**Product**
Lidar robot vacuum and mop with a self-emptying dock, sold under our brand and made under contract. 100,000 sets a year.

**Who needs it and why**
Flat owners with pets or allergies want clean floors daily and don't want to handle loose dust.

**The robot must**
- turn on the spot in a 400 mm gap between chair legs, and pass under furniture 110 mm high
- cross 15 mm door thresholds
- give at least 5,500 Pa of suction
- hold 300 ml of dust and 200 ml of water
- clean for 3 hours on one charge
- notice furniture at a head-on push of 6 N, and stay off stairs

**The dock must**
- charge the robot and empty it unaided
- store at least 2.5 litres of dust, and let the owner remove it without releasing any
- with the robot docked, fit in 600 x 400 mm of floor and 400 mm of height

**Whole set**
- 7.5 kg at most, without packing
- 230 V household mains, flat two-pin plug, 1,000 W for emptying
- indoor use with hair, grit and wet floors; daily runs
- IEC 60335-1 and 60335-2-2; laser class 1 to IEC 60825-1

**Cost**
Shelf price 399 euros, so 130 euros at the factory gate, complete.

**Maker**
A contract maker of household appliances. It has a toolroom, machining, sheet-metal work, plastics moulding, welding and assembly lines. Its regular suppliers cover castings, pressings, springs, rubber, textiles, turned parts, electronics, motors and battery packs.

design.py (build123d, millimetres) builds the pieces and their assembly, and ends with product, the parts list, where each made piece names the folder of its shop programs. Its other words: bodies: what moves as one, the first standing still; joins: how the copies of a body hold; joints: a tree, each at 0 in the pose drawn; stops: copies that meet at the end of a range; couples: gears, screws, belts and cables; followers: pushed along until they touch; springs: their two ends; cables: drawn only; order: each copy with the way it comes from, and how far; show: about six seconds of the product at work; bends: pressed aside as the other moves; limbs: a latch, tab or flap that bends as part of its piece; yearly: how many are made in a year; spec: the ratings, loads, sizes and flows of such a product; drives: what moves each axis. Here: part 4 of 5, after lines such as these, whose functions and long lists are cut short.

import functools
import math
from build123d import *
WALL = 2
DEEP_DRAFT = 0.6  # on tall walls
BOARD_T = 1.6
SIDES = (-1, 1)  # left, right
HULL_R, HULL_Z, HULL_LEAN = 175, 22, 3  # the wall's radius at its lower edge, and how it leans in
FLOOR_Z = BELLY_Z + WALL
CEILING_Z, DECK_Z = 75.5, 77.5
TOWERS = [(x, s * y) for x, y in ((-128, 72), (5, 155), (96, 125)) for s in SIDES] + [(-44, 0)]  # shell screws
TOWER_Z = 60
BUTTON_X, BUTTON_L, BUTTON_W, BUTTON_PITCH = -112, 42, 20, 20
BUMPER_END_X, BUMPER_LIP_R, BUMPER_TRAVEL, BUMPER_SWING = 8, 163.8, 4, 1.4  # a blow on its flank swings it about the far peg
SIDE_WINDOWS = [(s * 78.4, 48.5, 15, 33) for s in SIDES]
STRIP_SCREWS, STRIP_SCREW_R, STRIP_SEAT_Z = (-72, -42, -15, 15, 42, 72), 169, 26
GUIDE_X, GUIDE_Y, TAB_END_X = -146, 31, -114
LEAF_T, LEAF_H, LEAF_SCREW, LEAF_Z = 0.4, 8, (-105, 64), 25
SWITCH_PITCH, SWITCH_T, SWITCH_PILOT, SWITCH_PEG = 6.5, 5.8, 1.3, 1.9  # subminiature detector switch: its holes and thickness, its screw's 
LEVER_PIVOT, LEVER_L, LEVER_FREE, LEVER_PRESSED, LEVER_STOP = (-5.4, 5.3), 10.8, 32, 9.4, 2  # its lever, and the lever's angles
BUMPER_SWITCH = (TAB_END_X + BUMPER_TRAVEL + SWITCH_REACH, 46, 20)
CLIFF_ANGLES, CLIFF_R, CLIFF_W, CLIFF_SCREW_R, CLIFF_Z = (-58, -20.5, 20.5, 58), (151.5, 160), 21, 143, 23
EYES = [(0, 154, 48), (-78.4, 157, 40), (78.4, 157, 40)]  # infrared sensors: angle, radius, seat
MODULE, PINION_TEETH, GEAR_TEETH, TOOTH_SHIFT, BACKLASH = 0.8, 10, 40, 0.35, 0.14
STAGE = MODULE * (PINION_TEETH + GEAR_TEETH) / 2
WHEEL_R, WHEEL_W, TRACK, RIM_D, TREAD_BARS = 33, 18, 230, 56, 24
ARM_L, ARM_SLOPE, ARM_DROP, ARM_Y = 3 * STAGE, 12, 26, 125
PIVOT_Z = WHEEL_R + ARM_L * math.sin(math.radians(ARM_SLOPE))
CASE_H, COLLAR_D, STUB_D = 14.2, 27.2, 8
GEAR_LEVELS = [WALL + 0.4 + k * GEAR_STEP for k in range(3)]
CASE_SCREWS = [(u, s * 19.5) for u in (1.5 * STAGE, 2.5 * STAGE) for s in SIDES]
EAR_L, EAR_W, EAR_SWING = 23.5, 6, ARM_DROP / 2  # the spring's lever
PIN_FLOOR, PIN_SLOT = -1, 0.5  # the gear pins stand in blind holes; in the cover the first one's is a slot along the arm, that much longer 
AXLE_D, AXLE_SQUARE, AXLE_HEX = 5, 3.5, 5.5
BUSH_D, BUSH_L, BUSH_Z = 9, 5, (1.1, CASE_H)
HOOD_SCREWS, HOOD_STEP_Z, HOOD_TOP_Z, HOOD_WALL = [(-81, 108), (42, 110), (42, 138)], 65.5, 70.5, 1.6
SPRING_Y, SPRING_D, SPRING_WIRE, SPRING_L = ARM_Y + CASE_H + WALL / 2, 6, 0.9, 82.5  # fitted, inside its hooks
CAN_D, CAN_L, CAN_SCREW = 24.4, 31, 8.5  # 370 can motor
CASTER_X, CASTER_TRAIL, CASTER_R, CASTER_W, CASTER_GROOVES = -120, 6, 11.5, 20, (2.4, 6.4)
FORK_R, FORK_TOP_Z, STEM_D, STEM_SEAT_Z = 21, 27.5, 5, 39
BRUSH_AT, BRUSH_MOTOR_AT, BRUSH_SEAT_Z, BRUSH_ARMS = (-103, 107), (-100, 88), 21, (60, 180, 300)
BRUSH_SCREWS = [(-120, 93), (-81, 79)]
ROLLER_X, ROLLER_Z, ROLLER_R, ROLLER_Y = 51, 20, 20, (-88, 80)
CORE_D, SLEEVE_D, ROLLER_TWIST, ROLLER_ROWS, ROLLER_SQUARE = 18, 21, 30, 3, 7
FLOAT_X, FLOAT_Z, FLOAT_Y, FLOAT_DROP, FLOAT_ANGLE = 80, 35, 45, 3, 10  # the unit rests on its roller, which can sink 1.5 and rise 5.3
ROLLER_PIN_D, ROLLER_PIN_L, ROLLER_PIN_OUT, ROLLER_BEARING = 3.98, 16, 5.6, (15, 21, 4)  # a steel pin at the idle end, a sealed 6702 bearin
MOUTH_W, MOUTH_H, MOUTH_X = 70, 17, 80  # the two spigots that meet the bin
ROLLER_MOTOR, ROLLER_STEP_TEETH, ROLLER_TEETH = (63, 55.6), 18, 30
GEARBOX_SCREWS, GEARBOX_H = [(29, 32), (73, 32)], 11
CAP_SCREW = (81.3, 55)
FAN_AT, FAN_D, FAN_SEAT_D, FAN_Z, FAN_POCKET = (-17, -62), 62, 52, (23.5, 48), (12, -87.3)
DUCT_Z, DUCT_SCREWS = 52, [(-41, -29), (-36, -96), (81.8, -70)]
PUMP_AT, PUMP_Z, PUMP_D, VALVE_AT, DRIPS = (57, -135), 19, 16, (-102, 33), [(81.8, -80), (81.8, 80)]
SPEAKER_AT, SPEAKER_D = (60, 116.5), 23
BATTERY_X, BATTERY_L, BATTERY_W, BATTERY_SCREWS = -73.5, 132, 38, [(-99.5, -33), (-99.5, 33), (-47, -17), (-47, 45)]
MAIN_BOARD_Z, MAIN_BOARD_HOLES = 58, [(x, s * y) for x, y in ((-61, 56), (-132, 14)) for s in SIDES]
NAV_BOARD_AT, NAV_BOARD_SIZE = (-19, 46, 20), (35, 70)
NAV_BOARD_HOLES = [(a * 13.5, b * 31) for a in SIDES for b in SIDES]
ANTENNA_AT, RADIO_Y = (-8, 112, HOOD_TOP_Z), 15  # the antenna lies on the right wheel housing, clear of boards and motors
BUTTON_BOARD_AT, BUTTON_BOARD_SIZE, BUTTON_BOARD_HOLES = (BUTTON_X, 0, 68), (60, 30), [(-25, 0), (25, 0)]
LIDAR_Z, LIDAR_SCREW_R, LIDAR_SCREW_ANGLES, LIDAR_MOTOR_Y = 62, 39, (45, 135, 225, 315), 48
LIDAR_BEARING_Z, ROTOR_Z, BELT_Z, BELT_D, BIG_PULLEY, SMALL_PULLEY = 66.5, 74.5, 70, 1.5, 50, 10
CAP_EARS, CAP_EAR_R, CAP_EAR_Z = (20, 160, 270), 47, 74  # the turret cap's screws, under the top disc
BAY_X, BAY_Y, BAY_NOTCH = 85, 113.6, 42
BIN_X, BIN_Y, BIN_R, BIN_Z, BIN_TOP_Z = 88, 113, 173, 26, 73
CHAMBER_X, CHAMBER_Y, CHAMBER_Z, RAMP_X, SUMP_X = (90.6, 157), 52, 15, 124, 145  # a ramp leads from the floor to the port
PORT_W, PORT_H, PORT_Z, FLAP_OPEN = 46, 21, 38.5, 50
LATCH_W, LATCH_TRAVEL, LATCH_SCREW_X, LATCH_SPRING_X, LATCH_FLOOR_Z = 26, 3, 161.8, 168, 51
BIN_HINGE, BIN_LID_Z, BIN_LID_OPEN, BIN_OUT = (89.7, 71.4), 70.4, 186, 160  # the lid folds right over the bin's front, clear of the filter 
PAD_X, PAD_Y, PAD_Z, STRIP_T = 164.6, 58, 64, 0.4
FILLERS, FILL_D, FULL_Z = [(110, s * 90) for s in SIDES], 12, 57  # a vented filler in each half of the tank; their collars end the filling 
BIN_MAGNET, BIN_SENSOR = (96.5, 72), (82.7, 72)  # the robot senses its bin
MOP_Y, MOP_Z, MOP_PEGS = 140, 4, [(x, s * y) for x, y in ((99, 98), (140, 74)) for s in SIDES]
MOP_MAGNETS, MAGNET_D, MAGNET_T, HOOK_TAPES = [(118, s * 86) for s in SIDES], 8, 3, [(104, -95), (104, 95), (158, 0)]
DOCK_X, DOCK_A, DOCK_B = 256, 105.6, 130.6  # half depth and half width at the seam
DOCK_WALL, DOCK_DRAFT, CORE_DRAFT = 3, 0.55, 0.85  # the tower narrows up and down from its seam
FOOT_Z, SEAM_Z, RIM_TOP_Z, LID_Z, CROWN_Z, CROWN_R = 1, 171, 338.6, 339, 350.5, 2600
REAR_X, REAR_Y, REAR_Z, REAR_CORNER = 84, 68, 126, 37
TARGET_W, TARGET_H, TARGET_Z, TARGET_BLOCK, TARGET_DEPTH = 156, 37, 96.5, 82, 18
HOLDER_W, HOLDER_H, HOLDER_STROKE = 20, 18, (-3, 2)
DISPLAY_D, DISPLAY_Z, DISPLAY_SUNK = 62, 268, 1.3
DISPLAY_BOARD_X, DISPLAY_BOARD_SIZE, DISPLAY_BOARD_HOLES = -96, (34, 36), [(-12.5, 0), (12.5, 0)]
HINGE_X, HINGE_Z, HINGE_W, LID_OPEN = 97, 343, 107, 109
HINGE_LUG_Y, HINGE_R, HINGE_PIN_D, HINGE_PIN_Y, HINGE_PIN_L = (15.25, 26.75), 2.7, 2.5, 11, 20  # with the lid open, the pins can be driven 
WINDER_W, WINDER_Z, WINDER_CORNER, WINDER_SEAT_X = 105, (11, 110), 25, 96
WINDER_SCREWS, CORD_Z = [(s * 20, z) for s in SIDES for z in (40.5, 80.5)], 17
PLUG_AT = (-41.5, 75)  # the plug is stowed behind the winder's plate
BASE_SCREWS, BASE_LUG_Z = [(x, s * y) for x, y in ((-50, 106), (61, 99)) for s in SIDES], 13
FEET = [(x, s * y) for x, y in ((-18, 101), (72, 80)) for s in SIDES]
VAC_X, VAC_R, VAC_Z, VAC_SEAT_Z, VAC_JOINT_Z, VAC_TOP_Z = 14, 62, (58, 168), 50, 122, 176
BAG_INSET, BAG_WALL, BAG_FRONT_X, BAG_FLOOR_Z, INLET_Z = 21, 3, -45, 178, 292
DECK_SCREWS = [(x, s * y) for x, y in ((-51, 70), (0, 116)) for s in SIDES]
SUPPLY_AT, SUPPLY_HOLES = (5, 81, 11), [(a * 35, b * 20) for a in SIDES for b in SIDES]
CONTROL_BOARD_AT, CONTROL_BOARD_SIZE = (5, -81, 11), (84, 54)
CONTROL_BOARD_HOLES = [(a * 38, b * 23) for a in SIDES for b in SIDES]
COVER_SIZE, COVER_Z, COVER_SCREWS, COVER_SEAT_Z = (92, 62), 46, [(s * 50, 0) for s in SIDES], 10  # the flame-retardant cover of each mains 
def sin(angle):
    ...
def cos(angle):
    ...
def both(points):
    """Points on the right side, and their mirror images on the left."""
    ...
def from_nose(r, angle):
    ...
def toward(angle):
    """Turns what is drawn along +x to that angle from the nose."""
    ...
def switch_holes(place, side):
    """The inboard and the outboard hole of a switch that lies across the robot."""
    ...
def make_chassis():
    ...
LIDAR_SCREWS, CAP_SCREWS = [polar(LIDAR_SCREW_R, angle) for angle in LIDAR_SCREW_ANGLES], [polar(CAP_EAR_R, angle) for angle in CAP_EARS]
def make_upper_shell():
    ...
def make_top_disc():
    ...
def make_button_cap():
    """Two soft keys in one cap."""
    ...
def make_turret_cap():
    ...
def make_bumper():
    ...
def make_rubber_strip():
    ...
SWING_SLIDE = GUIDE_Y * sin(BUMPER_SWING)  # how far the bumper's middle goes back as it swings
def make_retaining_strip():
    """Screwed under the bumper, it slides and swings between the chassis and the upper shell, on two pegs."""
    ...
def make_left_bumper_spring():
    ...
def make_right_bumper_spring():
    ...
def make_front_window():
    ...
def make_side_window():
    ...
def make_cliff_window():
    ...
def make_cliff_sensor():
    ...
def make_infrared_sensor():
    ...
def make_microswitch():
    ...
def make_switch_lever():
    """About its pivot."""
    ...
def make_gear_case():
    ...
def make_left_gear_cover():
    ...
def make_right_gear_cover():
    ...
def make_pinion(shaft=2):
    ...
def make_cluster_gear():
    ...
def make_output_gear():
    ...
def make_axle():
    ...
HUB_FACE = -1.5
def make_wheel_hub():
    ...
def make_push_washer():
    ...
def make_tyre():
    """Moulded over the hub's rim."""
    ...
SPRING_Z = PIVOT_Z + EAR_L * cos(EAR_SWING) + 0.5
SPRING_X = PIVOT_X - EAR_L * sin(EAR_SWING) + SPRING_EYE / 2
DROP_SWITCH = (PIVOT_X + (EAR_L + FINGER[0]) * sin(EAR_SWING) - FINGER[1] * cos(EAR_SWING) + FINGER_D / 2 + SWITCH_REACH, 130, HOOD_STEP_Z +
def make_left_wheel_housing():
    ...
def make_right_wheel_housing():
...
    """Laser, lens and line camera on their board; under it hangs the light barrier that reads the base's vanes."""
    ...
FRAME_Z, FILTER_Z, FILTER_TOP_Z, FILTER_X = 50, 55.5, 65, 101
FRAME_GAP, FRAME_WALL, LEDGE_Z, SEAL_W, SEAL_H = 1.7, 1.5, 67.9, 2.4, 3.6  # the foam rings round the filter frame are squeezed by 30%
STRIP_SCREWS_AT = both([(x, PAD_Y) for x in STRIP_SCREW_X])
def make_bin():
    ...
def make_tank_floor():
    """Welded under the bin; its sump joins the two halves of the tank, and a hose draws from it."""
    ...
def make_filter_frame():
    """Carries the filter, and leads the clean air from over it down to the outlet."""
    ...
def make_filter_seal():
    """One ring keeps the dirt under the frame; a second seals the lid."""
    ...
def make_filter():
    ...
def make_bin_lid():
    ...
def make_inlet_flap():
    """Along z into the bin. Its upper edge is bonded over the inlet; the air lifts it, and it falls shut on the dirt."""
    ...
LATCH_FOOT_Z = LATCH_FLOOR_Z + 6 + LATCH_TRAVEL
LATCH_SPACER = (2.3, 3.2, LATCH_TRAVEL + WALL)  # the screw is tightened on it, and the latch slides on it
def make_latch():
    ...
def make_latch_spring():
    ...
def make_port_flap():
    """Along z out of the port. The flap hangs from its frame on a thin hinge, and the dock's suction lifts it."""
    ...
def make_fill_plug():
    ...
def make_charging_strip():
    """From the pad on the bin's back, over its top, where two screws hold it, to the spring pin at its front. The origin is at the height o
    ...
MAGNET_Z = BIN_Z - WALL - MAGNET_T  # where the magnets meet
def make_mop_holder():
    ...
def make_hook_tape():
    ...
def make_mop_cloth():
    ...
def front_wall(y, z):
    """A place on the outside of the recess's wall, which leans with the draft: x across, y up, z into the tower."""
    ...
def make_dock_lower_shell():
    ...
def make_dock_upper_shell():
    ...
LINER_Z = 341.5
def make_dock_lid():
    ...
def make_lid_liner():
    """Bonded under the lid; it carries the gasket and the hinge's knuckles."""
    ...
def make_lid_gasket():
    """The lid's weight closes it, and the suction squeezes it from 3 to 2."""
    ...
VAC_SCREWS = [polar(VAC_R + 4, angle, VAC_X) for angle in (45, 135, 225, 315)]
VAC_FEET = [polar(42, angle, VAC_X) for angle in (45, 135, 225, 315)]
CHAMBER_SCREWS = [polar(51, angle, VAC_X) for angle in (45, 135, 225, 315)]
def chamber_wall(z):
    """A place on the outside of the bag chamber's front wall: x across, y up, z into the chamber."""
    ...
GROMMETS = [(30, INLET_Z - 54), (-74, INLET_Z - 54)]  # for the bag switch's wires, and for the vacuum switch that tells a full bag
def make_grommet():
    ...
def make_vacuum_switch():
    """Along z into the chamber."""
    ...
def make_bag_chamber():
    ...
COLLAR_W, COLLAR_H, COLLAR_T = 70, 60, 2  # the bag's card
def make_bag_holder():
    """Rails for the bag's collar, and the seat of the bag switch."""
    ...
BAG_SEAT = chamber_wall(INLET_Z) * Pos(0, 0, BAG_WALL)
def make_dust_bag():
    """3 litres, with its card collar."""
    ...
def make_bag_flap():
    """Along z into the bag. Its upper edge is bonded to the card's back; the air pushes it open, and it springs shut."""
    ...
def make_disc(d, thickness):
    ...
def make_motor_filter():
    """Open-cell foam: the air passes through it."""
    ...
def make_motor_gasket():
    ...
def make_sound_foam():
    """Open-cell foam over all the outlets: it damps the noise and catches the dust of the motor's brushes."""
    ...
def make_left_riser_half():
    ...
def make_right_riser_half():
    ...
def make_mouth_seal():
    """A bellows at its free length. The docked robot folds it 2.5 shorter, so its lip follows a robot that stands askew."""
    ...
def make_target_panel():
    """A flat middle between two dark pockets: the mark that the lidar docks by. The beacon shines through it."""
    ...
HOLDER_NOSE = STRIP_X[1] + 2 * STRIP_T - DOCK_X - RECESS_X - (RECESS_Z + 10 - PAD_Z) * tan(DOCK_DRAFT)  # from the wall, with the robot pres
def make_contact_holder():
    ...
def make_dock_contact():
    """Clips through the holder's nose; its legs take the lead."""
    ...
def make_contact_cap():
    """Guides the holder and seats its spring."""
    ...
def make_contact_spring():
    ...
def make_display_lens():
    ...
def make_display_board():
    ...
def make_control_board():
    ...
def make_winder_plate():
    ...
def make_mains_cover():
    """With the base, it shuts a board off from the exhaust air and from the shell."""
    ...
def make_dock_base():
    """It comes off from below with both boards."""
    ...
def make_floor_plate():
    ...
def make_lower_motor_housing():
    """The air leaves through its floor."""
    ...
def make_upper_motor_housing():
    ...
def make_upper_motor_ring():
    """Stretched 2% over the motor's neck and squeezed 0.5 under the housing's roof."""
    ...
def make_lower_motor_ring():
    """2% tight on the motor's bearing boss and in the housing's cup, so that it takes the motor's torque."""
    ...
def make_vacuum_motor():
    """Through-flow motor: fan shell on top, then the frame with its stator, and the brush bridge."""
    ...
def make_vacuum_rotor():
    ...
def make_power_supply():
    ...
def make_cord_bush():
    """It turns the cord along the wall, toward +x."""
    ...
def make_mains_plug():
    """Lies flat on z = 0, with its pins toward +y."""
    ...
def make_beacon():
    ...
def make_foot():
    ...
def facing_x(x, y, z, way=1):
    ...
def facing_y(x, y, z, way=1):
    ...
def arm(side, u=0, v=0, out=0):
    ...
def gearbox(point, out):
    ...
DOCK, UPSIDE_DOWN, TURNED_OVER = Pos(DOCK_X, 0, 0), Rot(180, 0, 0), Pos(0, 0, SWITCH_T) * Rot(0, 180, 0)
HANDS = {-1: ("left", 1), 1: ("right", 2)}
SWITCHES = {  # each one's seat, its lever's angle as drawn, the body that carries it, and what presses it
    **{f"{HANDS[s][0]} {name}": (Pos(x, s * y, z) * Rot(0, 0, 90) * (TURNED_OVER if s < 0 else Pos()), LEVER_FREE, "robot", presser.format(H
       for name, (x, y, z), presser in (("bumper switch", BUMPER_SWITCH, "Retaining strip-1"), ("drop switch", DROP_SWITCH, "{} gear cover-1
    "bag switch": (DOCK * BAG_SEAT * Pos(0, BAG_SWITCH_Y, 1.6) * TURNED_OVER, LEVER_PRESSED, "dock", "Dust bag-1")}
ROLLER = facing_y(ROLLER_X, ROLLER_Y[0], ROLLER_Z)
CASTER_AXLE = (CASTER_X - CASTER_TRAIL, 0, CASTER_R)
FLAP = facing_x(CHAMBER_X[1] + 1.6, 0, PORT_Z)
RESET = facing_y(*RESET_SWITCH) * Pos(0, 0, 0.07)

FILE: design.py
INLET = Pos(CHAMBER_X[0], 0, BIN_TOP_Z) * Rot(0, -DEEP_DRAFT, 0) * facing_x(0, 0, FLOAT_Z - BIN_TOP_Z)
BAG_FLAP = DOCK * BAG_SEAT * Pos(0, 0, 1.6 + COLLAR_T)
DISPLAY_BOARD = DOCK * facing_x(DISPLAY_BOARD_X + BOARD_T, 0, DISPLAY_Z, -1)
PLUG = DOCK * Plane((REAR_X + 0.6, *PLUG_AT), x_dir=(0, -1, 0), z_dir=(1, 0, 0)).location
CONTACTS = [DOCK * front_wall(s * PAD_Y, PAD_Z - 1) for s in SIDES]
GROMMET_SEATS = [DOCK * chamber_wall(z) * Pos(y, 0, 0) for y, z in GROMMETS]
COVERS = [DOCK * Pos(x, y, 0) * Rot(0, 0, turn) for (x, y, _), turn in ((CONTROL_BOARD_AT, 0), (SUPPLY_AT, 180))]


def downward(points, z, on=Pos()):
    return [on * Pos(x, y, z) for x, y in points]


def upward(points, z, on=Pos()):
    return [on * Pos(x, y, z) * UPSIDE_DOWN for x, y in points]


FIXINGS = {  # each screw's size, then its places by use
    "Screw 2.9x9.5": {
        "shell": upward(TOWERS, TOWER_Z - WALL), "wheel housings": downward(both(HOOD_SCREWS), PIVOT_Z + WALL), "duct": downward(DUCT_SCREWS, DUCT_Z + WALL),
        "dock base": upward(BASE_SCREWS, BASE_LUG_Z - WALL, DOCK), "motor feet": upward(VAC_FEET, VAC_SEAT_Z - WALL, DOCK), "motor housing": downward(VAC_SCREWS, VAC_JOINT_Z + WALL, DOCK),
        "bag chamber": downward(CHAMBER_SCREWS, BAG_FLOOR_Z + BAG_WALL, DOCK), "dock deck": downward(DECK_SCREWS, RIM_TOP_Z, DOCK), "winder": [DOCK * facing_x(WINDER_SEAT_X + WALL, y, z) for y, z in WINDER_SCREWS]},
    "Screw 2.9x22": {"roller gearbox": [gearbox(point, GEARBOX_H + WALL) for point in GEARBOX_SCREWS]},
    "Screw 2.2x6.5": {
        "main board": downward(MAIN_BOARD_HOLES, MAIN_BOARD_Z + BOARD_T), "navigation board": downward(NAV_BOARD_HOLES, BOARD_T, Pos(NAV_BOARD_AT)), "button board": upward(BUTTON_BOARD_HOLES, 0, Pos(BUTTON_BOARD_AT)),
        "cliff sensors": downward([from_nose(CLIFF_SCREW_R, angle) for angle in CLIFF_ANGLES], CLIFF_Z + 1.6), "infrared sensors": [Pos(*from_nose(r, angle), z + 1.6) for angle, r, z in EYES],
        "brush motor": downward(BRUSH_SCREWS, BRUSH_SEAT_Z + 1.6), "brush": upward([BRUSH_AT], 9.5), "bumper springs": downward(both([LEAF_SCREW]), LEAF_Z + LEAF_T),
        "bumper": upward([from_nose(STRIP_SCREW_R, angle) for angle in STRIP_SCREWS], HULL_Z + 2.2), "pivot caps": downward(both([CAP_SCREW]), FLOAT_Z + 2.2 + WALL), "battery": upward(BATTERY_SCREWS, 12.2),
        "lidar": downward(LIDAR_SCREWS, LIDAR_Z + WALL), "turret cap": downward(CAP_SCREWS, CAP_EAR_Z + WALL),
        "lidar head": upward(HEAD_SCREWS, ROTOR_Z), "ranging module": downward(RANGER_SCREWS, ROTOR_Z + WALL + 1.2), "display": upward(DISPLAY_BOARD_HOLES, 0, DISPLAY_BOARD),
        "control board": downward(CONTROL_BOARD_HOLES, BOARD_T, DOCK * Pos(CONTROL_BOARD_AT)), "power supply": downward(SUPPLY_HOLES, BOARD_T, DOCK * Pos(SUPPLY_AT)),
        "mains covers": [screw for cover in COVERS for screw in downward(COVER_SCREWS, COVER_SEAT_Z + WALL, cover)]},
    "Screw 2.2x9.5": {"left cover": downward(CASE_SCREWS, CASE_H + WALL, arm(-1)), "right cover": downward(CASE_SCREWS, CASE_H + WALL, arm(1)), "latch": downward([(LATCH_SCREW_X, 0)], LATCH_FOOT_Z + WALL)},
    "Screw 1.7x10": {use: downward([switch_holes(place, s)[0] for s in SIDES], place[2] + SWITCH_T) for use, place in (("bumper switches", BUMPER_SWITCH), ("drop switches", DROP_SWITCH))},
    "Screw 1.7x5": {"charging strips": downward(STRIP_SCREWS_AT, BIN_TOP_Z)},
    "Screw M2x4": {"left motor": [arm(-1, 0, s * CAN_SCREW, WALL) for s in SIDES], "right motor": [arm(1, 0, s * CAN_SCREW, WALL) for s in SIDES], "lidar motor": downward(LIDAR_MOTOR_SCREWS, LIDAR_Z + WALL)},
    "Screw M2.5x5": {"roller motor": [gearbox(point, WALL) for point in ROLLER_MOTOR_SCREWS]},
}


def fitted(size, screw):
    return [place * screw for places in FIXINGS[size].values() for place in places]


def screws(*uses):
    """The names of the screws of these uses."""
    return [f"{size}-{k + 1}" for size, groups in FIXINGS.items() for k, use in enumerate(use for use, places in groups.items() for _ in places) if use in uses]


def copies(places, piece):
    return [place * piece for place in places]


if __name__ == "__main__":
    assembly = Compound(children=[
        make_chassis(),  # Chassis-1
        make_upper_shell(),  # Upper shell-1
        make_top_disc(),  # Top disc-1
        Pos(BUTTON_X, 0, DECK_Z) * make_button_cap(),  # Button cap-1
        make_turret_cap(),  # Turret cap-1
        make_bumper(),  # Bumper-1
        make_rubber_strip(),  # Rubber strip-1

        make_retaining_strip(),  # Retaining strip-1
        Pos(LEAF_SCREW[0], -LEAF_SCREW[1], LEAF_Z) * make_left_bumper_spring(),  # Left bumper spring-1
        Pos(*LEAF_SCREW, LEAF_Z) * make_right_bumper_spring(),  # Right bumper spring-1
        toward(0) * make_front_window(),  # Front window-1
        *copies([toward(window[0]) for window in SIDE_WINDOWS], make_side_window()),  # Side window
        *copies([toward(angle) for angle in CLIFF_ANGLES], make_cliff_window()),  # Cliff window
        *copies([toward(angle) * Pos(0, 0, CLIFF_Z) for angle in CLIFF_ANGLES], make_cliff_sensor()),  # Cliff sensor
        *copies([toward(angle) * Pos(r, 0, z) for angle, r, z in EYES], make_infrared_sensor()),  # Infrared sensor
        *copies([seat for seat, *_ in SWITCHES.values()], make_microswitch()),  # Microswitch
        *copies([seat * Pos(*LEVER_PIVOT) * Rot(0, 0, angle) for seat, angle, *_ in SWITCHES.values()], make_switch_lever()),  # Switch lever

        make_left_wheel_housing(),  # Left wheel housing-1
        make_right_wheel_housing(),  # Right wheel housing-1
        *copies([arm(s) for s in SIDES], make_gear_case()),  # Gear case
        arm(-1) * make_left_gear_cover(),  # Left gear cover-1
        arm(1) * make_right_gear_cover(),  # Right gear cover-1
        *copies([arm(s) for s in SIDES], make_can_motor(CAN_D, CAN_L, 2, 6.5, CAN_SCREW, 2, encoder=True)),  # Wheel motor
        *copies([arm(s) for s in SIDES], make_motor_shaft(2, 6)),  # Wheel motor shaft
        *copies([arm(s, 0, 0, GEAR_LEVELS[0]) for s in SIDES], make_pinion()),  # Pinion
        *copies([arm(s, (k + 1) * STAGE, 0, GEAR_LEVELS[k]) for s in SIDES for k in (0, 1)], make_cluster_gear()),  # Cluster gear
        *copies([arm(s, k * STAGE, 0, PIN_FLOOR) for s in SIDES for k in (1, 2)], make_pin(2, 16)),  # Gear pin
        *copies([arm(s, ARM_L, 0, GEAR_LEVELS[2]) for s in SIDES], make_output_gear()),  # Output gear
        *copies([arm(s, ARM_L) for s in SIDES], make_axle()),  # Axle
        *copies([arm(s, ARM_L, 0, out) for s in SIDES for out in BUSH_Z], make_ring(AXLE_D, BUSH_D, BUSH_L)),  # Axle bush
        *copies([arm(s, ARM_L, 0, TRACK / 2 - ARM_Y) for s in SIDES], make_wheel_hub()),  # Wheel hub
        *copies([arm(s, ARM_L, 0, TRACK / 2 - ARM_Y) for s in SIDES], make_tyre()),  # Tyre
        *copies([arm(s, ARM_L, 0, TRACK / 2 - ARM_Y + HUB_FACE) for s in SIDES], make_push_washer()),  # Push-on washer
        *copies([facing_x(SPRING_X, s * SPRING_Y, SPRING_Z) for s in SIDES], make_wheel_spring()),  # Wheel spring

        Pos(CASTER_X, 0, 0) * make_caster_fork(),  # Caster fork-1
        facing_y(*CASTER_AXLE) * make_caster_roller(),  # Caster roller-1
        facing_y(*CASTER_AXLE) * Pos(0, 0, -13) * make_pin(2, 26),  # Caster pin-1
        Pos(CASTER_X, 0, STEM_Z) * make_caster_stem(),  # Caster stem-1
        Pos(CASTER_X, 0, STEM_SEAT_Z + 0.25) * make_grip_ring(),  # Caster ring-1
        Pos(*BRUSH_AT, BRUSH_SEAT_Z) * make_brush_motor(),  # Brush motor-1
        Pos(*BRUSH_AT, BRUSH_SEAT_Z) * make_brush_shaft(),  # Brush motor shaft-1
        Pos(*BRUSH_AT, 17) * make_felt_seal(),  # Felt seal-1
        Pos(*BRUSH_AT) * make_brush_hub(),  # Brush hub-1
        *copies([Pos(*BRUSH_AT) * Rot(0, 0, angle) * BRUSH_ARM for angle in BRUSH_ARMS], make_tuft()),  # Bristle tuft

        make_roller_housing(),  # Roller housing-1
        make_roller_gear_case(),  # Roller gear case-1
        make_roller_gear_cover(),  # Roller gear cover-1
        gearbox(ROLLER_MOTOR, 0) * Rot(0, 0, 90) * make_can_motor(27.7, 37.8, 2.3, 10, 8, 2.5),  # Roller motor-1
        gearbox(ROLLER_MOTOR, 0) * make_motor_shaft(2.3, 10.5),  # Roller motor shaft-1
        gearbox(ROLLER_MOTOR, GEAR_LEVELS[1]) * Rot(0, 0, mesh_phase(ROLLER_MOTOR, PINION_TEETH, STEP_GEAR, GEAR_TEETH)) * make_roller_pinion(),  # Roller pinion-1
        gearbox(STEP_GEAR, GEAR_LEVELS[0]) * make_step_gear(),  # Step gear-1
        gearbox(STEP_GEAR, 0) * make_pin(2, 12),  # Short pin-1
        gearbox(ROLLER_AT, GEAR_LEVELS[0]) * make_roller_gear(),  # Roller gear-1
        gearbox(ROLLER_AT, -3) * make_ring(ROLLER_BEARING[0], 17.2, ROLLER_BEARING[2]),  # Roller bearing inner ring-1
        gearbox(ROLLER_AT, -3) * make_ring(17.3, *ROLLER_BEARING[1:]),  # Roller bearing outer ring-1
        ROLLER * make_roller_core(),  # Roller core-1
        ROLLER * Pos(0, 0, -ROLLER_PIN_OUT) * make_pin(ROLLER_PIN_D, ROLLER_PIN_L),  # Roller pin-1
        ROLLER * make_roller_sleeve(),  # Roller sleeve-1
        *copies([ROLLER * Rot(0, 0, 15 + (k + 0.5) * 360 / ROLLER_ROWS) for k in range(ROLLER_ROWS)], make_bristle_strip()),  # Bristle strip
        ROLLER * Pos(0, 0, -0.2) * make_roller_cap(),  # Roller cap-1
        ROLLER * Pos(0, 0, -4.2) * make_ring(4, 8, 4),  # Roller bush-1
        make_roller_guard(),  # Roller guard-1
        Pos(68.5, sum(ROLLER_Y) / 2, 0.5) * make_scraper(),  # Scraper-1
        *copies([Pos(CAP_SCREW[0], s * CAP_SCREW[1], FLOAT_Z + 2.2) * Rot(0, 0, 90 - s * 90) for s in SIDES], make_pivot_cap()),  # Pivot cap
        *copies([facing_x(MOUTH_X, 0, z) for z in (FLOAT_Z, DUCT_Z + MOUTH_H / 2)], make_bellows()),  # Bellows

        make_air_duct(),  # Air duct-1
        make_duct_lid(),  # Duct lid-1
        Pos(*FAN_AT) * make_fan_jacket(),  # Fan jacket-1
        Pos(*FAN_AT) * make_fan_housing(),  # Fan housing-1
        Pos(*FAN_AT) * make_fan_impeller(),  # Fan impeller-1
        Pos(*FAN_AT, FAN_Z[1]) * make_fan_gasket(),  # Fan gasket-1
        Pos(*PUMP_AT, PUMP_Z) * make_pump(),  # Water pump-1
        Pos(*PUMP_AT, PUMP_Z) * make_pump_sleeve(),  # Pump sleeve-1
        facing_x(BAY_X, *VALVE_AT) * make_water_nozzle(),  # Water nozzle-1
        *copies([facing_x(BAY_X, s * PAD_Y, PAD_Z) for s in SIDES], make_spring_pin()),  # Spring pin
        Pos(*SPEAKER_AT, FLOOR_Z) * make_speaker(),  # Speaker-1
        Pos(BATTERY_X, 0, FLOOR_Z) * make_battery(),  # Battery pack-1
        *copies([Pos(BATTERY_X, s * 28, FLOOR_Z + BATTERY_W - 0.5) for s in SIDES], make_battery_pad()),  # Battery pad
        make_battery_cover(),  # Battery cover-1
        Pos(0, 0, MAIN_BOARD_Z) * make_main_board(),  # Main board-1
        Pos(NAV_BOARD_AT) * make_navigation_board(),  # Navigation board-1
        Pos(ANTENNA_AT) * make_antenna(),  # Antenna-1
        RESET * make_reset_switch(),  # Reset switch-1
        Pos(*BIN_SENSOR, FLOOR_Z) * make_bin_sensor(),  # Bin sensor-1
        Pos(BUTTON_BOARD_AT) * make_button_board(),  # Button board-1

        make_lidar_base(),  # Lidar base-1
        Pos(0, 0, LIDAR_BEARING_Z) * make_ring(20, 23.8, 7),  # Lidar bearing inner ring-1
        Pos(0, 0, LIDAR_BEARING_Z) * make_ring(23.9, 32, 7),  # Lidar bearing outer ring-1
        Pos(0, 0, LIDAR_Z + WALL) * make_ring(6, 16, 9.5),  # Feed coil-1
        Pos(0, 0, ROTOR_Z - 0.4) * make_ring(6, 16, 2.4),  # Pick-up coil-1
        make_lidar_rotor(),  # Lidar rotor-1
        Pos(0, 0, ROTOR_Z + WALL) * make_ranging_module(),  # Ranging module-1
        make_lidar_head(),  # Lidar head-1
        Pos(0, LIDAR_MOTOR_Y, LIDAR_Z) * Rot(0, 0, 90) * make_can_motor(CAN_D, 12.3, 2, 6.5, CAN_SCREW, 2),  # Lidar motor-1
        Pos(0, LIDAR_MOTOR_Y, LIDAR_Z) * make_motor_shaft(2, 10.5),  # Lidar motor shaft-1
        Pos(0, LIDAR_MOTOR_Y, 0) * make_lidar_pulley(),  # Lidar pulley-1
        Pos(0, 0, BELT_Z) * make_lidar_belt(),  # Lidar belt-1

        make_bin(),  # Bin-1
        make_tank_floor(),  # Tank floor-1
        make_filter_frame(),  # Filter frame-1
        make_filter(),  # Filter-1
        *copies([Pos(0, 0, z) for z in (FRAME_Z, (LEDGE_Z + BIN_LID_Z - SEAL_H) / 2)], make_filter_seal()),  # Filter seal
        make_bin_lid(),  # Bin lid-1
        make_latch(),  # Latch-1
        Pos(LATCH_SPRING_X, 0, LATCH_FLOOR_Z) * make_latch_spring(),  # Latch spring-1
        Pos(LATCH_SCREW_X, 0, LATCH_FOOT_Z - LATCH_TRAVEL) * make_ring(*LATCH_SPACER),  # Latch spacer-1
        FLAP * make_port_flap(),  # Port flap-1
        INLET * make_inlet_flap(),  # Inlet flap-1
        *copies(downward(FILLERS, BIN_TOP_Z), make_fill_plug()),  # Fill plug
        facing_x(BIN_X + 0.1, *VALVE_AT) * make_tank_valve(),  # Tank valve-1
        *copies([Pos(0, s * PAD_Y, BIN_TOP_Z) for s in SIDES], make_charging_strip()),  # Charging strip
        make_mop_holder(),  # Mop holder-1
        *copies(downward(MOP_MAGNETS, MAGNET_Z) + upward(MOP_MAGNETS, MAGNET_Z) + downward([BIN_MAGNET], MAGNET_Z), make_disc(MAGNET_D, MAGNET_T)),  # Magnet
        *copies(downward(HOOK_TAPES, MOP_Z), make_hook_tape()),  # Hook tape
        make_mop_cloth(),  # Mop cloth-1

        DOCK * make_dock_base(),  # Dock base-1
        DOCK * make_floor_plate(),  # Floor plate-1
        *copies(downward(FEET, 3, DOCK), make_foot()),  # Foot
        DOCK * make_dock_lower_shell(),  # Dock lower shell-1
        DOCK * make_dock_upper_shell(),  # Dock upper shell-1
        DOCK * make_dock_lid(),  # Dock lid-1
        DOCK * make_lid_liner(),  # Lid liner-1
        DOCK * Pos(0, 0, LINER_Z - 3) * make_lid_gasket(),  # Lid gasket-1
        *copies([DOCK * facing_y(HINGE_X, s * HINGE_PIN_Y, HINGE_Z, s) for s in SIDES], make_pin(HINGE_PIN_D, HINGE_PIN_L)),  # Hinge pin
        DOCK * make_bag_chamber(),  # Bag chamber-1
        DOCK * BAG_SEAT * make_bag_holder(),  # Bag holder-1
        *copies(GROMMET_SEATS, make_grommet()),  # Grommet
        GROMMET_SEATS[1] * make_vacuum_switch(),  # Vacuum switch-1
        DOCK * make_dust_bag(),  # Dust bag-1
        BAG_FLAP * make_bag_flap(),  # Bag flap-1
        DOCK * Pos(VAC_X, 0, BAG_FLOOR_Z + BAG_WALL) * make_motor_filter(),  # Motor filter-1
        DOCK * Pos(VAC_X, 0, VAC_TOP_Z) * make_motor_gasket(),  # Motor gasket-1
        DOCK * Pos(VAC_X, 0, VAC_SEAT_Z + WALL) * make_sound_foam(),  # Sound foam-1
        DOCK * make_left_riser_half(),  # Left riser half-1
        DOCK * make_right_riser_half(),  # Right riser half-1
        DOCK * front_wall(0, PORT_Z) * make_mouth_seal(),  # Mouth seal-1
        DOCK * front_wall(0, TARGET_Z) * make_target_panel(),  # Target panel-1
        DOCK * front_wall(0, TARGET_Z) * Pos(0, 0, DOCK_WALL) * make_beacon(),  # Beacon-1
        *copies(CONTACTS, make_contact_holder()),  # Contact holder
        *copies([place * Pos(0, 0, HOLDER_NOSE) for place in CONTACTS], make_dock_contact()),  # Dock contact
        *copies([place * Pos(0, 0, HOLDER_NOSE + WALL) for place in CONTACTS], make_contact_spring()),  # Contact spring
        *copies(CONTACTS, make_contact_cap()),  # Contact cap
        DOCK * make_display_lens(),  # Display lens-1
        DISPLAY_BOARD * make_display_board(),  # Display board-1
        DOCK * Pos(CONTROL_BOARD_AT) * make_control_board(),  # Control board-1
        DOCK * Pos(SUPPLY_AT) * make_power_supply(),  # Power supply-1
        *copies(COVERS, make_mains_cover()),  # Mains cover
        DOCK * make_lower_motor_housing(),  # Lower motor housing-1
        DOCK * make_upper_motor_housing(),  # Upper motor housing-1
        DOCK * Pos(VAC_X, 0, 0) * make_lower_motor_ring(),  # Lower motor ring-1
        DOCK * Pos(VAC_X, 0, 0) * make_upper_motor_ring(),  # Upper motor ring-1
        DOCK * Pos(VAC_X, 0, 0) * make_vacuum_motor(),  # Vacuum motor-1
        DOCK * Pos(VAC_X, 0, 0) * make_vacuum_rotor(),  # Vacuum motor rotor-1
        DOCK * make_winder_plate(),  # Winder plate-1
        DOCK * facing_x(REAR_X, 0, CORD_Z) * make_cord_bush(),  # Cord bush-1
        PLUG * make_mains_plug(),  # Mains plug-1

        *fitted("Screw 2.9x9.5", make_screw(2.9, 9.5, 5.5, 2.4)),  # Screw 2.9x9.5
        *fitted("Screw 2.9x22", make_screw(2.9, 22, 5.5, 2.4)),  # Screw 2.9x22
        *fitted("Screw 2.2x6.5", make_screw(2.2, 6.5, 4.2, 1.8)),  # Screw 2.2x6.5
        *fitted("Screw 2.2x9.5", make_screw(2.2, 9.5, 4.2, 1.8)),  # Screw 2.2x9.5
        *fitted("Screw 1.7x10", make_screw(1.7, 10, 3.2, 1.4)),  # Screw 1.7x10
        *fitted("Screw 1.7x5", make_screw(1.7, 5, 3.5, 0.7)),  # Screw 1.7x5
        *fitted("Screw M2x4", make_screw(2, 4, 4, 1.6, pointed=False)),  # Screw M2x4
        *fitted("Screw M2.5x5", make_screw(2.5, 5, 5, 2.1, pointed=False)),  # Screw M2.5x5
    ])


# ======== Product

GREY, BLACK, GLOSS, INNER, RUBBER = "#3a3a3c plastic", "#1d1d1f plastic", "#101012 plastic", "#262628 plastic", "black rubber"
UP, DOWN, BACK, FRONT = (0, 0, 1), (0, 0, -1), (1, 0, 0), (-1, 0, 0)


def made(material, finish, *names, **more):
    return {name: {"folder": name.lower().replace(" ", "_"), "material": material, "finish": finish, **more} for name in names}


def bought(name, material, finish, grams, **more):
    return {"bought": name, "material": material, "finish": finish, "grams": grams, **more}


def motor_threads(screw, d, pitch):
    return [{"male": False, "d": d, "pitch": pitch, "from": [0, s * screw, 0], "to": [0, s * screw, -MOTOR_THREAD_L]} for s in SIDES]


def one(*names):
    return [f"{name}-1" for name in names]


def several(name, count):
    return [f"{name}-{k + 1}" for k in range(count)]


def put(names, way=None, travel=40, **more):
    """A step of the order: what goes in, and the side that it comes from."""
    step = {"put": names if isinstance(names, list) else [names if names[0] == "@" or names[-1].isdigit() and "-" in names else f"{names}-1"], **more}
    return {**step, "from": list(way), "travel": travel} if way else step


def group(name, *steps):
    return {"group": name, "steps": list(steps)}


def hinge(name, on, at, axis, **more):
    return {"name": name, "type": "hinge", "on": on, "moves": name, "at": list(at), "axis": list(axis), **more}


def slide(name, on, at, axis, travel, **more):
    return {"name": name, "type": "slide", "on": on, "moves": name, "at": list(at), "axis": list(axis), "range": list(travel), **more}


def switch(k):
    return [f"Microswitch-{k}", f"Switch lever-{k}"]


def wheel_module(side):
    """Bodies, joins, joints, couples and order of one wheel module."""
    hand, k = HANDS[side]
    cover, housing = one(f"{hand.title()} gear cover", f"{hand.title()} wheel housing")
    case, motor, shaft, pinion, gear, axle, hub, tyre, washer, spring = (f"{name}-{k}" for name in ("Gear case", "Wheel motor", "Wheel motor shaft", "Pinion", "Output gear", "Axle", "Wheel hub", "Tyre", "Push-on washer", "Wheel spring"))
    clusters, pins, bushes = ([f"{name}-{2 * k - 1}", f"{name}-{2 * k}"] for name in ("Cluster gear", "Gear pin", "Axle bush"))
    out, inward, at = (0, side, 0), (0, -side, 0), lambda u: tuple(arm(side, u).position)
    train = [f"{hand} {name}" for name in ("wheel", "second gear", "first gear", "rotor")]
    meshes = [[clusters[1], gear], [clusters[0], clusters[1]], [pinion, clusters[0]]]
    return {
        "bodies": {f"{hand} arm": [case, cover, motor, *pins, *bushes, *screws(f"{hand} cover", f"{hand} motor")], train[0]: [gear, axle, hub, tyre, washer], train[1]: [clusters[1]], train[2]: [clusters[0]], train[3]: [shaft, pinion]},
        "joins": [[pinion, shaft, "press"], [gear, axle, "press"], [hub, axle, "press"], [washer, axle, "clamp"], [tyre, hub, "overmould"],
                  [bushes[0], case, "press"], [bushes[1], cover, "press"], *[[pin, case, "press"] for pin in pins]],
        "joints": [hinge(f"{hand} arm", "robot", at(0), (0, 1, 0), range=[0, ARM_DROP], lifted=True), *[hinge(name, f"{hand} arm", at((3 - i) * STAGE), (0, -1, 0)) for i, name in enumerate(train)]],
        "stops": [{"joint": f"{hand} arm", "at": angle, "between": [cover, housing]} for angle in (0, ARM_DROP)],
        "couples": [{"follows": train[i + 1], "drive": train[i], "ratio": -GEAR_TEETH / PINION_TEETH, "between": mesh} for i, mesh in enumerate(meshes)],
        "springs": [{"copy": spring, "from": [f"{hand} arm", [SPRING_X, side * SPRING_Y, SPRING_Z]], "to": ["robot", [SPRING_X + SPRING_L, side * SPRING_Y, SPRING_Z]]}],
        "drives": [{"joint": train[0], "by": [motor, shaft], "rated": 0.2, "peak": 0.55, "speed": 480}],
        "order": [group(f"{hand} arm", put(case), put([*pins, bushes[0]], out), put([motor, shaft], inward, 50), put(screws(f"{hand} motor"), out), put(pinion, out), put(clusters[0], out), put(clusters[1], out),
                        put(axle, out), put(gear, out), group(f"{hand} cover", put(cover), put(bushes[1], inward)), put(f"@{hand} cover", out), put(screws(f"{hand} cover"), out),
                        group(f"{hand} wheel", put(hub), put(tyre, in_place="poured")), put(f"@{hand} wheel", inward, 50), put(washer, inward)),
                  put(f"@{hand} arm", UP, 100), put(housing, (-sin(EAR_SWING), 0, cos(EAR_SWING)), 50), put(spring, UP), put(switch(k + 2), UP)],
    }


def of_wheels(key):
    return [entry for side in SIDES for entry in wheel_module(side)[key]]


WHEEL_MOTOR, ROLLER_DRIVE = "brushed DC motor 370, 14.4 V, 6000 rpm, knurled shaft, with magnetic encoder", "brushed DC motor 385, 12 V, 9500 rpm, knurled shaft, with PTC protector"
MICROSWITCH = "subminiature lever detector switch, 13 x 6, wiping contact, 5.4 mm stroke, closes after 1.3 +-0.4"
ROLLER_BALLS = "sealed ball bearing 6702-2RS, 15 x 21 x 4"
DUST_BAG = "nonwoven dust bag 3 l with card collar and self-closing rubber flap"
BRUSH_DRIVE, LIDAR_DRIVE = "spur gear motor 14.4 V, 50:1, 160 rpm, 0.04 N m", "brushed DC motor 300, 5 V, 3500 rpm, knurled shaft"
BLOWER, VACUUM = "brushless blower motor 14.4 V 45 W, 6500 Pa, with driver and speed signal", "through-flow vacuum motor 230 V 1000 W, 26 kPa, with thermal cut-out"

pieces = {
    **made("ABS", GREY, "Upper shell", "Top disc", "Bumper", "Dock lower shell", "Dock upper shell", "Dock lid", "Winder plate"),
    **made("ABS", BLACK, "Chassis", "Retaining strip", "Battery cover", "Mop holder", "Roller guard", "Lidar head", "Latch", "Contact holder", "Wheel hub"),
    **made("ABS", INNER, "Left wheel housing", "Right wheel housing", "Gear case", "Roller housing", "Roller gear cover", "Roller core", "Air duct", "Duct lid",
           "Lidar base", "Lidar rotor", "Filter frame", "Lid liner", "Bag chamber", "Bag holder", "Left riser half", "Right riser half", "Contact cap"),
    **made("PC-ABS V0", INNER, "Lower motor housing", "Upper motor housing"),
    **made("ABS V0", INNER, "Dock base", "Mains cover"),
    **made("PA6-GF30", INNER, "Left gear cover", "Right gear cover"),
    **made("PC", GREY, "Turret cap"),
    **made("PC", GLOSS, "Front window", "Side window", "Display lens", "Target panel"),
    **made("TPU", GLOSS, "Button cap"),
    **made("PC", "clear", "Cliff window", "Bin", "Tank floor", "Bin lid"),
    **made("acetal (POM)", "white plastic", "Cluster gear", "Step gear", "Lidar pulley", "Roller cap", "Pivot cap"),
    **made("acetal (POM)", INNER, "Roller gear case"),
    **made("PA6", "white plastic", "Pinion", "Output gear", "Roller pinion", "Roller gear"),
    **made("PA6", BLACK, "Caster fork", "Caster roller", "Brush hub"),
    **made("TPE", RUBBER, "Tyre"),
    **made("TPE", GREY, "Rubber strip"),
    **made("rubber EPDM", RUBBER, "Fan jacket", "Upper motor ring", "Lower motor ring", "Scraper", "Port flap", "Inlet flap"),
    **made("rubber EPDM", RUBBER, "Bellows", "Mouth seal", flexible=True),
    **made("rubber EPDM", "#8a2a1c plastic", "Roller sleeve"),
    **made("silicone", RUBBER, "Fill plug"),
    **made("foam", "dark grey foam", "Battery pad", "Lid gasket", "Motor filter", "Motor gasket", "Sound foam", "Fan gasket", "Filter seal"),
    **made("felt", "#d9d9d9 felt", "Mop cloth", "Felt seal"),
    **made("ABS", "#d9d9d9 plastic", "Floor plate"),
    **made("cold-heading steel C10C", "zinc steel", "Axle", "Caster stem"),
    **made("spring steel", "steel", "Wheel spring", "Latch spring", "Contact spring"),
    **made("stainless spring steel 301", "stainless steel", "Left bumper spring", "Right bumper spring", flexible=True),
    **made("phosphor bronze", "nickel", "Charging strip", "Dock contact", flexible=True),
    **made("FR4", "green", "Main board", "Navigation board", "Button board", "Control board", "Display board"),
    "Wheel motor": bought(WHEEL_MOTOR, "steel", "zinc steel", 54, threads=motor_threads(CAN_SCREW, 2, 0.4)),
    "Wheel motor shaft": bought(WHEEL_MOTOR, "steel", "steel", 0.3),
    "Roller motor": bought(ROLLER_DRIVE, "steel", "zinc steel", 75, threads=motor_threads(8, 2.5, 0.45)),
    "Roller motor shaft": bought(ROLLER_DRIVE, "steel", "steel", 0.5),

    "Lidar motor": bought(LIDAR_DRIVE, "steel", "zinc steel", 22, threads=motor_threads(CAN_SCREW, 2, 0.4)),
    "Lidar motor shaft": bought(LIDAR_DRIVE, "steel", "steel", 0.3),
    "Brush motor": bought(BRUSH_DRIVE, "steel", "zinc steel", 58),
    "Brush motor shaft": bought(BRUSH_DRIVE, "acetal", "white plastic", 0.6),
    "Fan housing": bought(BLOWER, "PA6-GF30", BLACK, 105),
    "Fan impeller": bought(BLOWER, "PA6-GF30", "white plastic", 12),
    "Vacuum motor": bought(VACUUM, "steel", "zinc steel", 780),
    "Vacuum motor rotor": bought(VACUUM, "steel", "copper", 330),
    "Water pump": bought("diaphragm water pump 5 V 0.5 W with two outlets", "PP", BLACK, 16),
    "Water nozzle": bought("bulkhead hose nozzle 3 mm", "ABS", "white plastic", 0.3),
    "Tank valve": bought("push-open EPDM check valve 8 mm for a 3 mm nozzle, with lead-in cone", "rubber EPDM", RUBBER, 0.5),
    "Pump sleeve": bought("silicone sleeve 15.5 x 19 x 6", "silicone", RUBBER, 0.6),
    "Hook tape": bought("self-adhesive hook tape 16 x 60", "PA6", BLACK, 0.4),
    "Magnet": {"bought": "MAGNET 8x3"},
    "Latch spacer": bought("brass spacer tube 2.3 x 3.2 x 5", "brass", "brass", 0.2),
    "Battery pack": bought("lithium-ion pack 4S2P 18650, 14.4 V 6400 mAh, with protection board and thermistor", "steel", "blue plastic", 390),
    "Speaker": bought("small loudspeaker 23 x 5, 8 ohm, 0.5 W", "steel", "zinc steel", 5.5),
    "Antenna": bought("self-adhesive 2.4 GHz film antenna 30 x 10 with U.FL lead", "polyimide", BLACK, 0.5),
    "Reset switch": bought("tactile switch 6 x 6 on a two-wire lead", "PBT", BLACK, 0.3),
    "Bin sensor": bought("potted Hall switch 3.3 V, 2 mT, on a three-wire lead", "ABS", BLACK, 0.6),
    "Vacuum switch": bought("miniature vacuum switch 16 mm, closes at 20 kPa, with a 2.4 mm spigot", "PBT", BLACK, 3),
    "Microswitch": bought(MICROSWITCH, "PBT", BLACK, 0.5),
    "Switch lever": bought(MICROSWITCH, "stainless steel 301", "stainless steel", 0.1),
    "Cliff sensor": bought("reflective infrared cliff sensor 3.3 V", "ABS", BLACK, 2),
    "Infrared sensor": bought("infrared wall and beacon sensor 3.3 V", "ABS", BLACK, 3),
    "Ranging module": bought("laser triangulation module, class 1, 8 m, 2016 samples a second, with a slotted light barrier under its board", "aluminium", BLACK, 28),
    "Feed coil": bought("ferrite power coil 16 mm, 10 uH, 1 A, with infrared phototransistor", "ferrite", "copper", 7),
    "Pick-up coil": bought("flat pick-up coil 16 mm with infrared sender", "ferrite", "copper", 2),
    "Lidar belt": bought("round drive belt 1.5 mm, endless, 190 long", "polyurethane", RUBBER, 0.4, flexible=True),
    "Lidar bearing inner ring": {"bought": "BEARING 6804"},
    "Lidar bearing outer ring": {"bought": "BEARING 6804"},
    "Roller bearing inner ring": bought(ROLLER_BALLS, "bearing steel", "steel", 1.4),
    "Roller bearing outer ring": bought(ROLLER_BALLS, "bearing steel", "steel", 2),
    "Roller pin": bought("hardened, ground pin 4 x 16, one end knurled", "steel", "steel", 1.6),
    "Axle bush": bought("sintered bronze bush 5 x 9 x 5", "sintered bronze", "bronze", 1.5),
    "Roller bush": bought("sintered bronze bush 4 x 8 x 4", "sintered bronze", "bronze", 1),
    "Bristle tuft": bought("nylon bristle tuft 32 mm", "PA6", BLACK, 0.2),
    "Bristle strip": bought("nylon bristle strip 164 x 10.3", "PA6", BLACK, 2),
    "Filter": bought("pleated filter element H11, 97 x 52.5 x 9.5", "paper", "white paper", 9),
    "Dust bag": bought(DUST_BAG, "fabric", "white fabric", 25),
    "Bag flap": bought(DUST_BAG, "rubber EPDM", RUBBER, 1),
    "Spring pin": bought("spring-loaded contact pin 4 mm, 3 A, with a barbed, knurled barrel", "brass", "gold", 0.4),
    "Power supply": bought("open frame power supply 230 V to 24 V, 1.5 A, 36 W, fused", "FR4", "green", 85),
    "Cord bush": bought("right-angle strain relief bushing, hole 11.1 x 10, round cord 6", "PA6", BLACK, 1.5),
    "Grommet": bought("rubber grommet for a 5 mm hole, bore 2.2, 3 mm panel", "rubber EPDM", RUBBER, 0.2),
    "Mains plug": bought("flat two-pin mains plug 10 A 250 V, moulded on its cord", "PVC", BLACK, 14),
    "Beacon": bought("infrared homing beacon, four 940 nm diodes, 5 V", "ABS", BLACK, 4),
    "Foot": {"bought": "FOOT 10x3"},
    "Gear pin": {"bought": "ISO2338 2x16"}, "Short pin": {"bought": "ISO2338 2x12"},
    "Hinge pin": bought("knurled pin 2.5 x 20", "steel", "zinc steel", 0.8),
    "Caster pin": bought("knurled pin 2 x 26", "steel", "zinc steel", 0.6),
    "Caster ring": bought("grip ring for a 5 mm castor stem, wire 0.5", "spring steel", "steel", 0.03, flexible=True),
    "Push-on washer": bought("push-on retaining washer for a 3.5 mm square shaft", "spring steel", "blackened steel", 0.1, flexible=True),
    **{size: {"bought": size.replace("Screw M", "ISO7045 M").replace("Screw", "TAPPING")} for size in FIXINGS},  # the motors' machine screws have a locking patch
    "Screw 1.7x5": bought("thread-forming screw 1.7 x 5 with wafer head, stainless", "stainless steel", "stainless steel", 0.1,
                          threads=[{"male": True, "d": 1.7, "pitch": -0.6, "from": [0, 0, 0], "to": [0, 0, -5]}]),
}

bodies = {
    "dock": [],
    "lid": one("Dock lid", "Lid liner", "Lid gasket"),
    "bag": one("Dust bag", "Bag flap"),
    "dock motor": one("Vacuum motor rotor"),
    **{f"{hand} contact": [f"Contact holder-{k}", f"Dock contact-{k}"] for hand, k in HANDS.values()},
    "robot": [*one("Chassis", "Upper shell", "Top disc", "Button cap", "Turret cap", "Left bumper spring", "Right bumper spring", "Left wheel housing", "Right wheel housing", "Brush motor", "Air duct", "Duct lid",
                   "Fan jacket", "Fan housing", "Fan gasket", "Water pump", "Pump sleeve", "Water nozzle", "Speaker", "Battery pack", "Battery cover", "Main board", "Navigation board", "Button board",
                   "Antenna", "Reset switch", "Bin sensor", "Lidar base", "Lidar bearing inner ring", "Feed coil", "Lidar motor", "Lidar belt"), "Bellows-2",
              *several("Cliff window", 4), *several("Cliff sensor", 4), *several("Infrared sensor", 3), *several("Microswitch", 4), *several("Wheel spring", 2), *several("Pivot cap", 2), *several("Spring pin", 2), *several("Battery pad", 2),
              *screws("shell", "wheel housings", "duct", "main board", "navigation board", "button board", "cliff sensors", "infrared sensors", "brush motor", "bumper springs", "pivot caps", "battery",
                      "lidar", "lidar motor", "turret cap", "bumper switches", "drop switches")],
    **{name: [f"Switch lever-{k + 1}"] for k, name in enumerate(SWITCHES)},
    "bumper": [*one("Bumper", "Rubber strip", "Retaining strip", "Front window"), *several("Side window", 2), *screws("bumper")],
    **wheel_module(-1)["bodies"], **wheel_module(1)["bodies"],
    "caster swivel": one("Caster fork", "Caster pin", "Caster stem", "Caster ring"),
    "caster roller": one("Caster roller"),
    "side brush": [*one("Brush motor shaft", "Brush hub", "Felt seal"), *several("Bristle tuft", 3), *screws("brush")],
    "roller float": [*one("Roller housing", "Roller gear case", "Roller gear cover", "Roller motor", "Short pin", "Roller bearing outer ring", "Roller cap", "Roller bush", "Roller guard", "Scraper", "Bellows"), *screws("roller gearbox", "roller motor")],
    "roller": [*one("Roller core", "Roller pin", "Roller sleeve", "Roller gear", "Roller bearing inner ring"), *several("Bristle strip", ROLLER_ROWS)],
    "step gear": one("Step gear"),
    "roller rotor": one("Roller motor shaft", "Roller pinion"),
    "fan": one("Fan impeller"),
    "lidar": [*one("Lidar rotor", "Lidar bearing outer ring", "Pick-up coil", "Ranging module", "Lidar head"), *screws("lidar head", "ranging module")],
    "lidar pulley": one("Lidar motor shaft", "Lidar pulley"),
    "bin": [*one("Bin", "Tank floor", "Latch spring", "Latch spacer", "Port flap", "Inlet flap", "Tank valve", "Mop holder", "Mop cloth"),
            *several("Fill plug", 2), *several("Magnet", 5), *several("Hook tape", 3), *several("Charging strip", 2), *screws("latch", "charging strips")],
    "latch": one("Latch"),
    "filter": [*one("Filter frame", "Filter"), *several("Filter seal", 2)],
    "bin lid": one("Bin lid"),
}


def joined(how, to, *names):
    return [[name if name[-1].isdigit() else f"{name}-1", to if to[-1].isdigit() else f"{to}-1", how] for name in names]


joins = [
    *joined("snap", "Upper shell", "Top disc"), *joined("glue", "Upper shell", "Button cap"), *joined("glue", "Bumper", "Rubber strip", "Front window", *several("Side window", 2)),
    *joined("glue", "Chassis", *several("Cliff window", 4), "Speaker", "Water nozzle", "Reset switch", "Bin sensor", *several("Battery pad", 2)), *joined("glue", "Right wheel housing", "Antenna"),
    *joined("press", "Chassis", "Pump sleeve", *several("Spring pin", 2)),
    *joined("press", "Pump sleeve", "Water pump"), *of_wheels("joins"),
    *joined("press", "Caster fork", "Caster pin", "Caster stem"), *joined("snap", "Caster stem", "Caster ring"), *joined("glue", "Brush hub", "Felt seal", *several("Bristle tuft", 3)),
    *joined("press", "Roller gear case", "Short pin", "Roller bearing outer ring"), *joined("press", "Roller gear", "Roller bearing inner ring"),
    *joined("press", "Roller motor shaft", "Roller pinion"), *joined("press", "Roller cap", "Roller bush"), *joined("press", "Roller core", "Roller sleeve", "Roller pin"),
    *joined("glue", "Roller sleeve", *several("Bristle strip", ROLLER_ROWS)),
    *joined("snap", "Roller housing", "Roller guard"), *joined("glue", "Roller guard", "Scraper"), *joined("glue", "Roller housing", "Bellows"),
    *joined("weld", "Air duct", "Duct lid"), *joined("glue", "Air duct", "Bellows-2"), *joined("press", "Fan jacket", "Fan housing", "Chassis"), *joined("glue", "Fan housing", "Fan gasket"),
    *joined("glue", "Lidar base", "Lidar bearing inner ring", "Feed coil"), *joined("glue", "Lidar rotor", "Lidar bearing outer ring", "Pick-up coil"), *joined("press", "Lidar motor shaft", "Lidar pulley"),
    *joined("weld", "Bin", "Tank floor"), *joined("glue", "Bin", "Port flap", "Inlet flap", "Tank valve"), *joined("press", "Bin", *several("Fill plug", 2)),
    *joined("glue", "Filter frame", "Filter", *several("Filter seal", 2)), *joined("glue", "Tank floor", *several("Magnet", 2), "Magnet-5"), *joined("glue", "Mop holder", "Magnet-3", "Magnet-4", *several("Hook tape", 3)),
    *joined("magnet", "Magnet-1", "Magnet-3"), *joined("magnet", "Magnet-2", "Magnet-4"),
    *joined("glue", "Mop cloth", *several("Hook tape", 3)),  # hook and loop: the cloth peels off for washing
    *joined("glue", "Dock base", "Floor plate", *several("Foot", 4)), *joined("glue", "Dock lid", "Lid liner"), *joined("glue", "Lid liner", "Lid gasket"), *joined("press", "Dock upper shell", *several("Hinge pin", 2)),
    *joined("glue", "Dock upper shell", "Display lens"), *joined("weld", "Dock lower shell", *several("Contact cap", 2)), *joined("glue", "Dock lower shell", "Target panel"), *joined("snap", "Dock lower shell", "Cord bush"),
    *joined("glue", "Mouth seal", "Left riser half", "Right riser half"), *joined("weld", "Left riser half", "Right riser half"), *joined("weld", "Bag chamber", "Bag holder"), *joined("glue", "Bag holder", "Left riser half", "Right riser half"),
    *joined("press", "Bag chamber", "Motor filter", *several("Grommet", 2)), *joined("press", "Grommet-2", "Vacuum switch"), *joined("glue", "Lower motor housing", "Sound foam"), *joined("glue", "Target panel", "Beacon"),
    *joined("press", "Lower motor housing", "Lower motor ring"), *joined("press", "Vacuum motor", "Lower motor ring", "Upper motor ring"),
    *joined("glue", "Dust bag", "Bag flap"), *joined("glue", "Bag holder", "Microswitch-5"), *joined("glue", "Upper motor housing", "Motor gasket"), *[[f"Dock contact-{k}", f"Contact holder-{k}", "clamp"] for k in (1, 2)],
]

BIN_TAKEN_OUT = {"robot": 300, "latch": LATCH_TRAVEL, "bin": BIN_OUT}
joints = [
    hinge("lid", "dock", (DOCK_X + HINGE_X, 0, HINGE_Z), (0, 1, 0), range=[0, LID_OPEN], holds_by="hand"),
    slide("bag", "dock", (DOCK * BAG_SEAT).position, Plane(DOCK * BAG_SEAT).y_dir, (0, 170), comes_out=True, holds_by="hand", after={"lid": LID_OPEN}),  # the rails pinch its card while it is down; the hand holds it once it is out
    hinge("dock motor", "dock", (DOCK_X + VAC_X, 0, VAC_Z[0]), UP),
    *[slide(f"{HANDS[s][0]} contact", "dock", place.position, Plane(place).z_dir, HOLDER_STROKE) for s, place in zip(SIDES, CONTACTS)],
    slide("robot", "dock", (0, 0, 0), FRONT, (0, 300), loose=True),  # it stands free on the floor, drives out on its wheels and then goes anywhere
    slide("bumper", "robot", (GUIDE_X, 0, HULL_Z), BACK, ()) | {"type": "turn-slide", "about": list(UP), "range": {"slide": [0, BUMPER_TRAVEL], "turn": [-BUMPER_SWING, BUMPER_SWING]}, "after": {"bumper.slide": round(SWING_SLIDE, 2)}},
    *of_wheels("joints"),
    *[hinge(name, body, (seat * Pos(*LEVER_PIVOT, SWITCH_T / 2)).position, -Plane(seat).z_dir, range=[round(angle - end, 1) for end in (LEVER_FREE, LEVER_STOP)]) for name, (seat, angle, body, _) in SWITCHES.items()],
    hinge("caster swivel", "robot", (CASTER_X, 0, FORK_TOP_Z), UP),
    hinge("caster roller", "caster swivel", CASTER_AXLE, (0, -1, 0)),
    hinge("side brush", "robot", (*BRUSH_AT, BRUSH_SEAT_Z), UP),
    hinge("roller float", "robot", (FLOAT_X, 0, FLOAT_Z), (0, 1, 0), range=[-FLOAT_DROP, FLOAT_ANGLE], lifted=True, holds_by="load"),
    *[hinge(name, "roller float", (x, y, z), (0, -1, 0)) for name, (x, z), y in (("roller", ROLLER_AT, 0), ("step gear", STEP_GEAR, GEARBOX_Y + 6), ("roller rotor", ROLLER_MOTOR, GEARBOX_Y))],
    hinge("fan", "robot", (*FAN_AT, FAN_Z[0]), DOWN),
    hinge("lidar", "robot", (0, 0, BELT_Z), UP),
    hinge("lidar pulley", "robot", (0, LIDAR_MOTOR_Y, BELT_Z), UP),
    slide("bin", "robot", (BIN_X, 0, BIN_Z), BACK, (0, BIN_OUT), comes_out=True, after={"robot": 300, "latch": LATCH_TRAVEL}),
    slide("latch", "bin", (LATCH_SPRING_X, 0, LATCH_FOOT_Z), DOWN, (0, LATCH_TRAVEL)),
    hinge("bin lid", "bin", (BIN_HINGE[0], 0, BIN_HINGE[1]), (0, -1, 0), range=[0, BIN_LID_OPEN], after=BIN_TAKEN_OUT),
    slide("filter", "bin", (FILTER_X, 0, FILTER_Z), UP, (0, 40), comes_out=True, holds_by=one("Filter seal", "Bin"), after=BIN_TAKEN_OUT | {"bin lid": BIN_LID_OPEN}),
]

dock_order = [
    put("Dock base"), put(several("Foot", 4), DOWN), put("Floor plate", DOWN), put(one("Control board", "Power supply"), UP), put(screws("control board", "power supply"), UP),
    group("lower shell", put("Dock lower shell"), put("Target panel", BACK, 25), put("Beacon", BACK, 25),
          *[step for k in (1, 2) for step in (group(f"contact {k}", put(f"Contact holder-{k}"), put(f"Dock contact-{k}", FRONT)), put(f"@contact {k}", BACK, 25))],
          put(several("Contact spring", 2), BACK, 25), put(several("Contact cap", 2), BACK, 25), put("Cord bush", BACK)),
    put("@lower shell", UP, 200), put(screws("dock base"), DOWN),
    put(several("Mains cover", 2), UP, 200), put(screws("mains covers"), UP, 200),  # all leads are plugged into the boards before the covers go on
    put("Lower motor housing", UP, 200), put(screws("motor feet"), DOWN, 70), put("Sound foam", UP, 200), put("Lower motor ring", UP, 200),
    put(one("Vacuum motor", "Vacuum motor rotor"), UP, 200), put("Upper motor ring", UP), put("Upper motor housing", UP, 80), put(screws("motor housing"), UP, 80), put("Motor gasket", UP),
    group("bag chamber", put("Bag chamber"), group("bag holder", put("Bag holder"), put(switch(5), BACK)), put("@bag holder", BACK, 30), put(several("Grommet", 2), FRONT), put("Vacuum switch", FRONT),
          group("riser", put("Left riser half"), put("Right riser half", (0, 1, 0))), put("@riser", FRONT)),
    put("@bag chamber", path=[[0, 0, 9], [2.7, 0, 0], [0, 0, 200]]), put(screws("bag chamber"), UP, 200), put("Motor filter", UP, 200), put("Mouth seal", FRONT),
    put("Dock upper shell", UP, 200), put(screws("dock deck"), UP),
    group("display", put("Display lens"), put("Display board", BACK), put(screws("display"), BACK)), put("@display", FRONT),  # its three leads are drawn out through the shell and plugged in first
    put(one("Dust bag", "Bag flap"), UP, 200),
    group("liner", put("Lid liner"), put("Lid gasket", DOWN)), put("@liner", UP), put("Hinge pin-1", (0, -1, 0), 25), put("Hinge pin-2", (0, 1, 0), 25), put("Dock lid", UP), put("Mains plug", BACK), put("Winder plate", BACK), put(screws("winder"), BACK),
]

roller_order = [
    put("Roller housing"),
    group("gearbox", put("Roller gear case"), put("Short pin", (0, 1, 0)), put(one("Roller bearing inner ring", "Roller bearing outer ring"), (0, -1, 0)),
          put(one("Roller motor", "Roller motor shaft"), (0, -1, 0)), put(screws("roller motor"), (0, 1, 0)),
          *[put(name, (0, 1, 0)) for name in ("Roller gear", "Roller pinion", "Step gear", "Roller gear cover")]),
    put("@gearbox", (0, 1, 0), 60), put(screws("roller gearbox"), (0, 1, 0)), put("Bellows", BACK),
]

lidar_order = [
    put("Lidar base"), put("Feed coil", UP), put(one("Lidar motor", "Lidar motor shaft"), DOWN), put(screws("lidar motor"), UP), put("Lidar pulley", UP),
    group("head", put("Lidar rotor"), put(one("Lidar bearing inner ring", "Lidar bearing outer ring"), DOWN), put("Pick-up coil", UP), put("Ranging module", UP), put(screws("ranging module"), UP), put("Lidar head", UP), put(screws("lidar head"), DOWN)),
    put("@head", UP), put("Lidar belt", in_place="wound"),
]
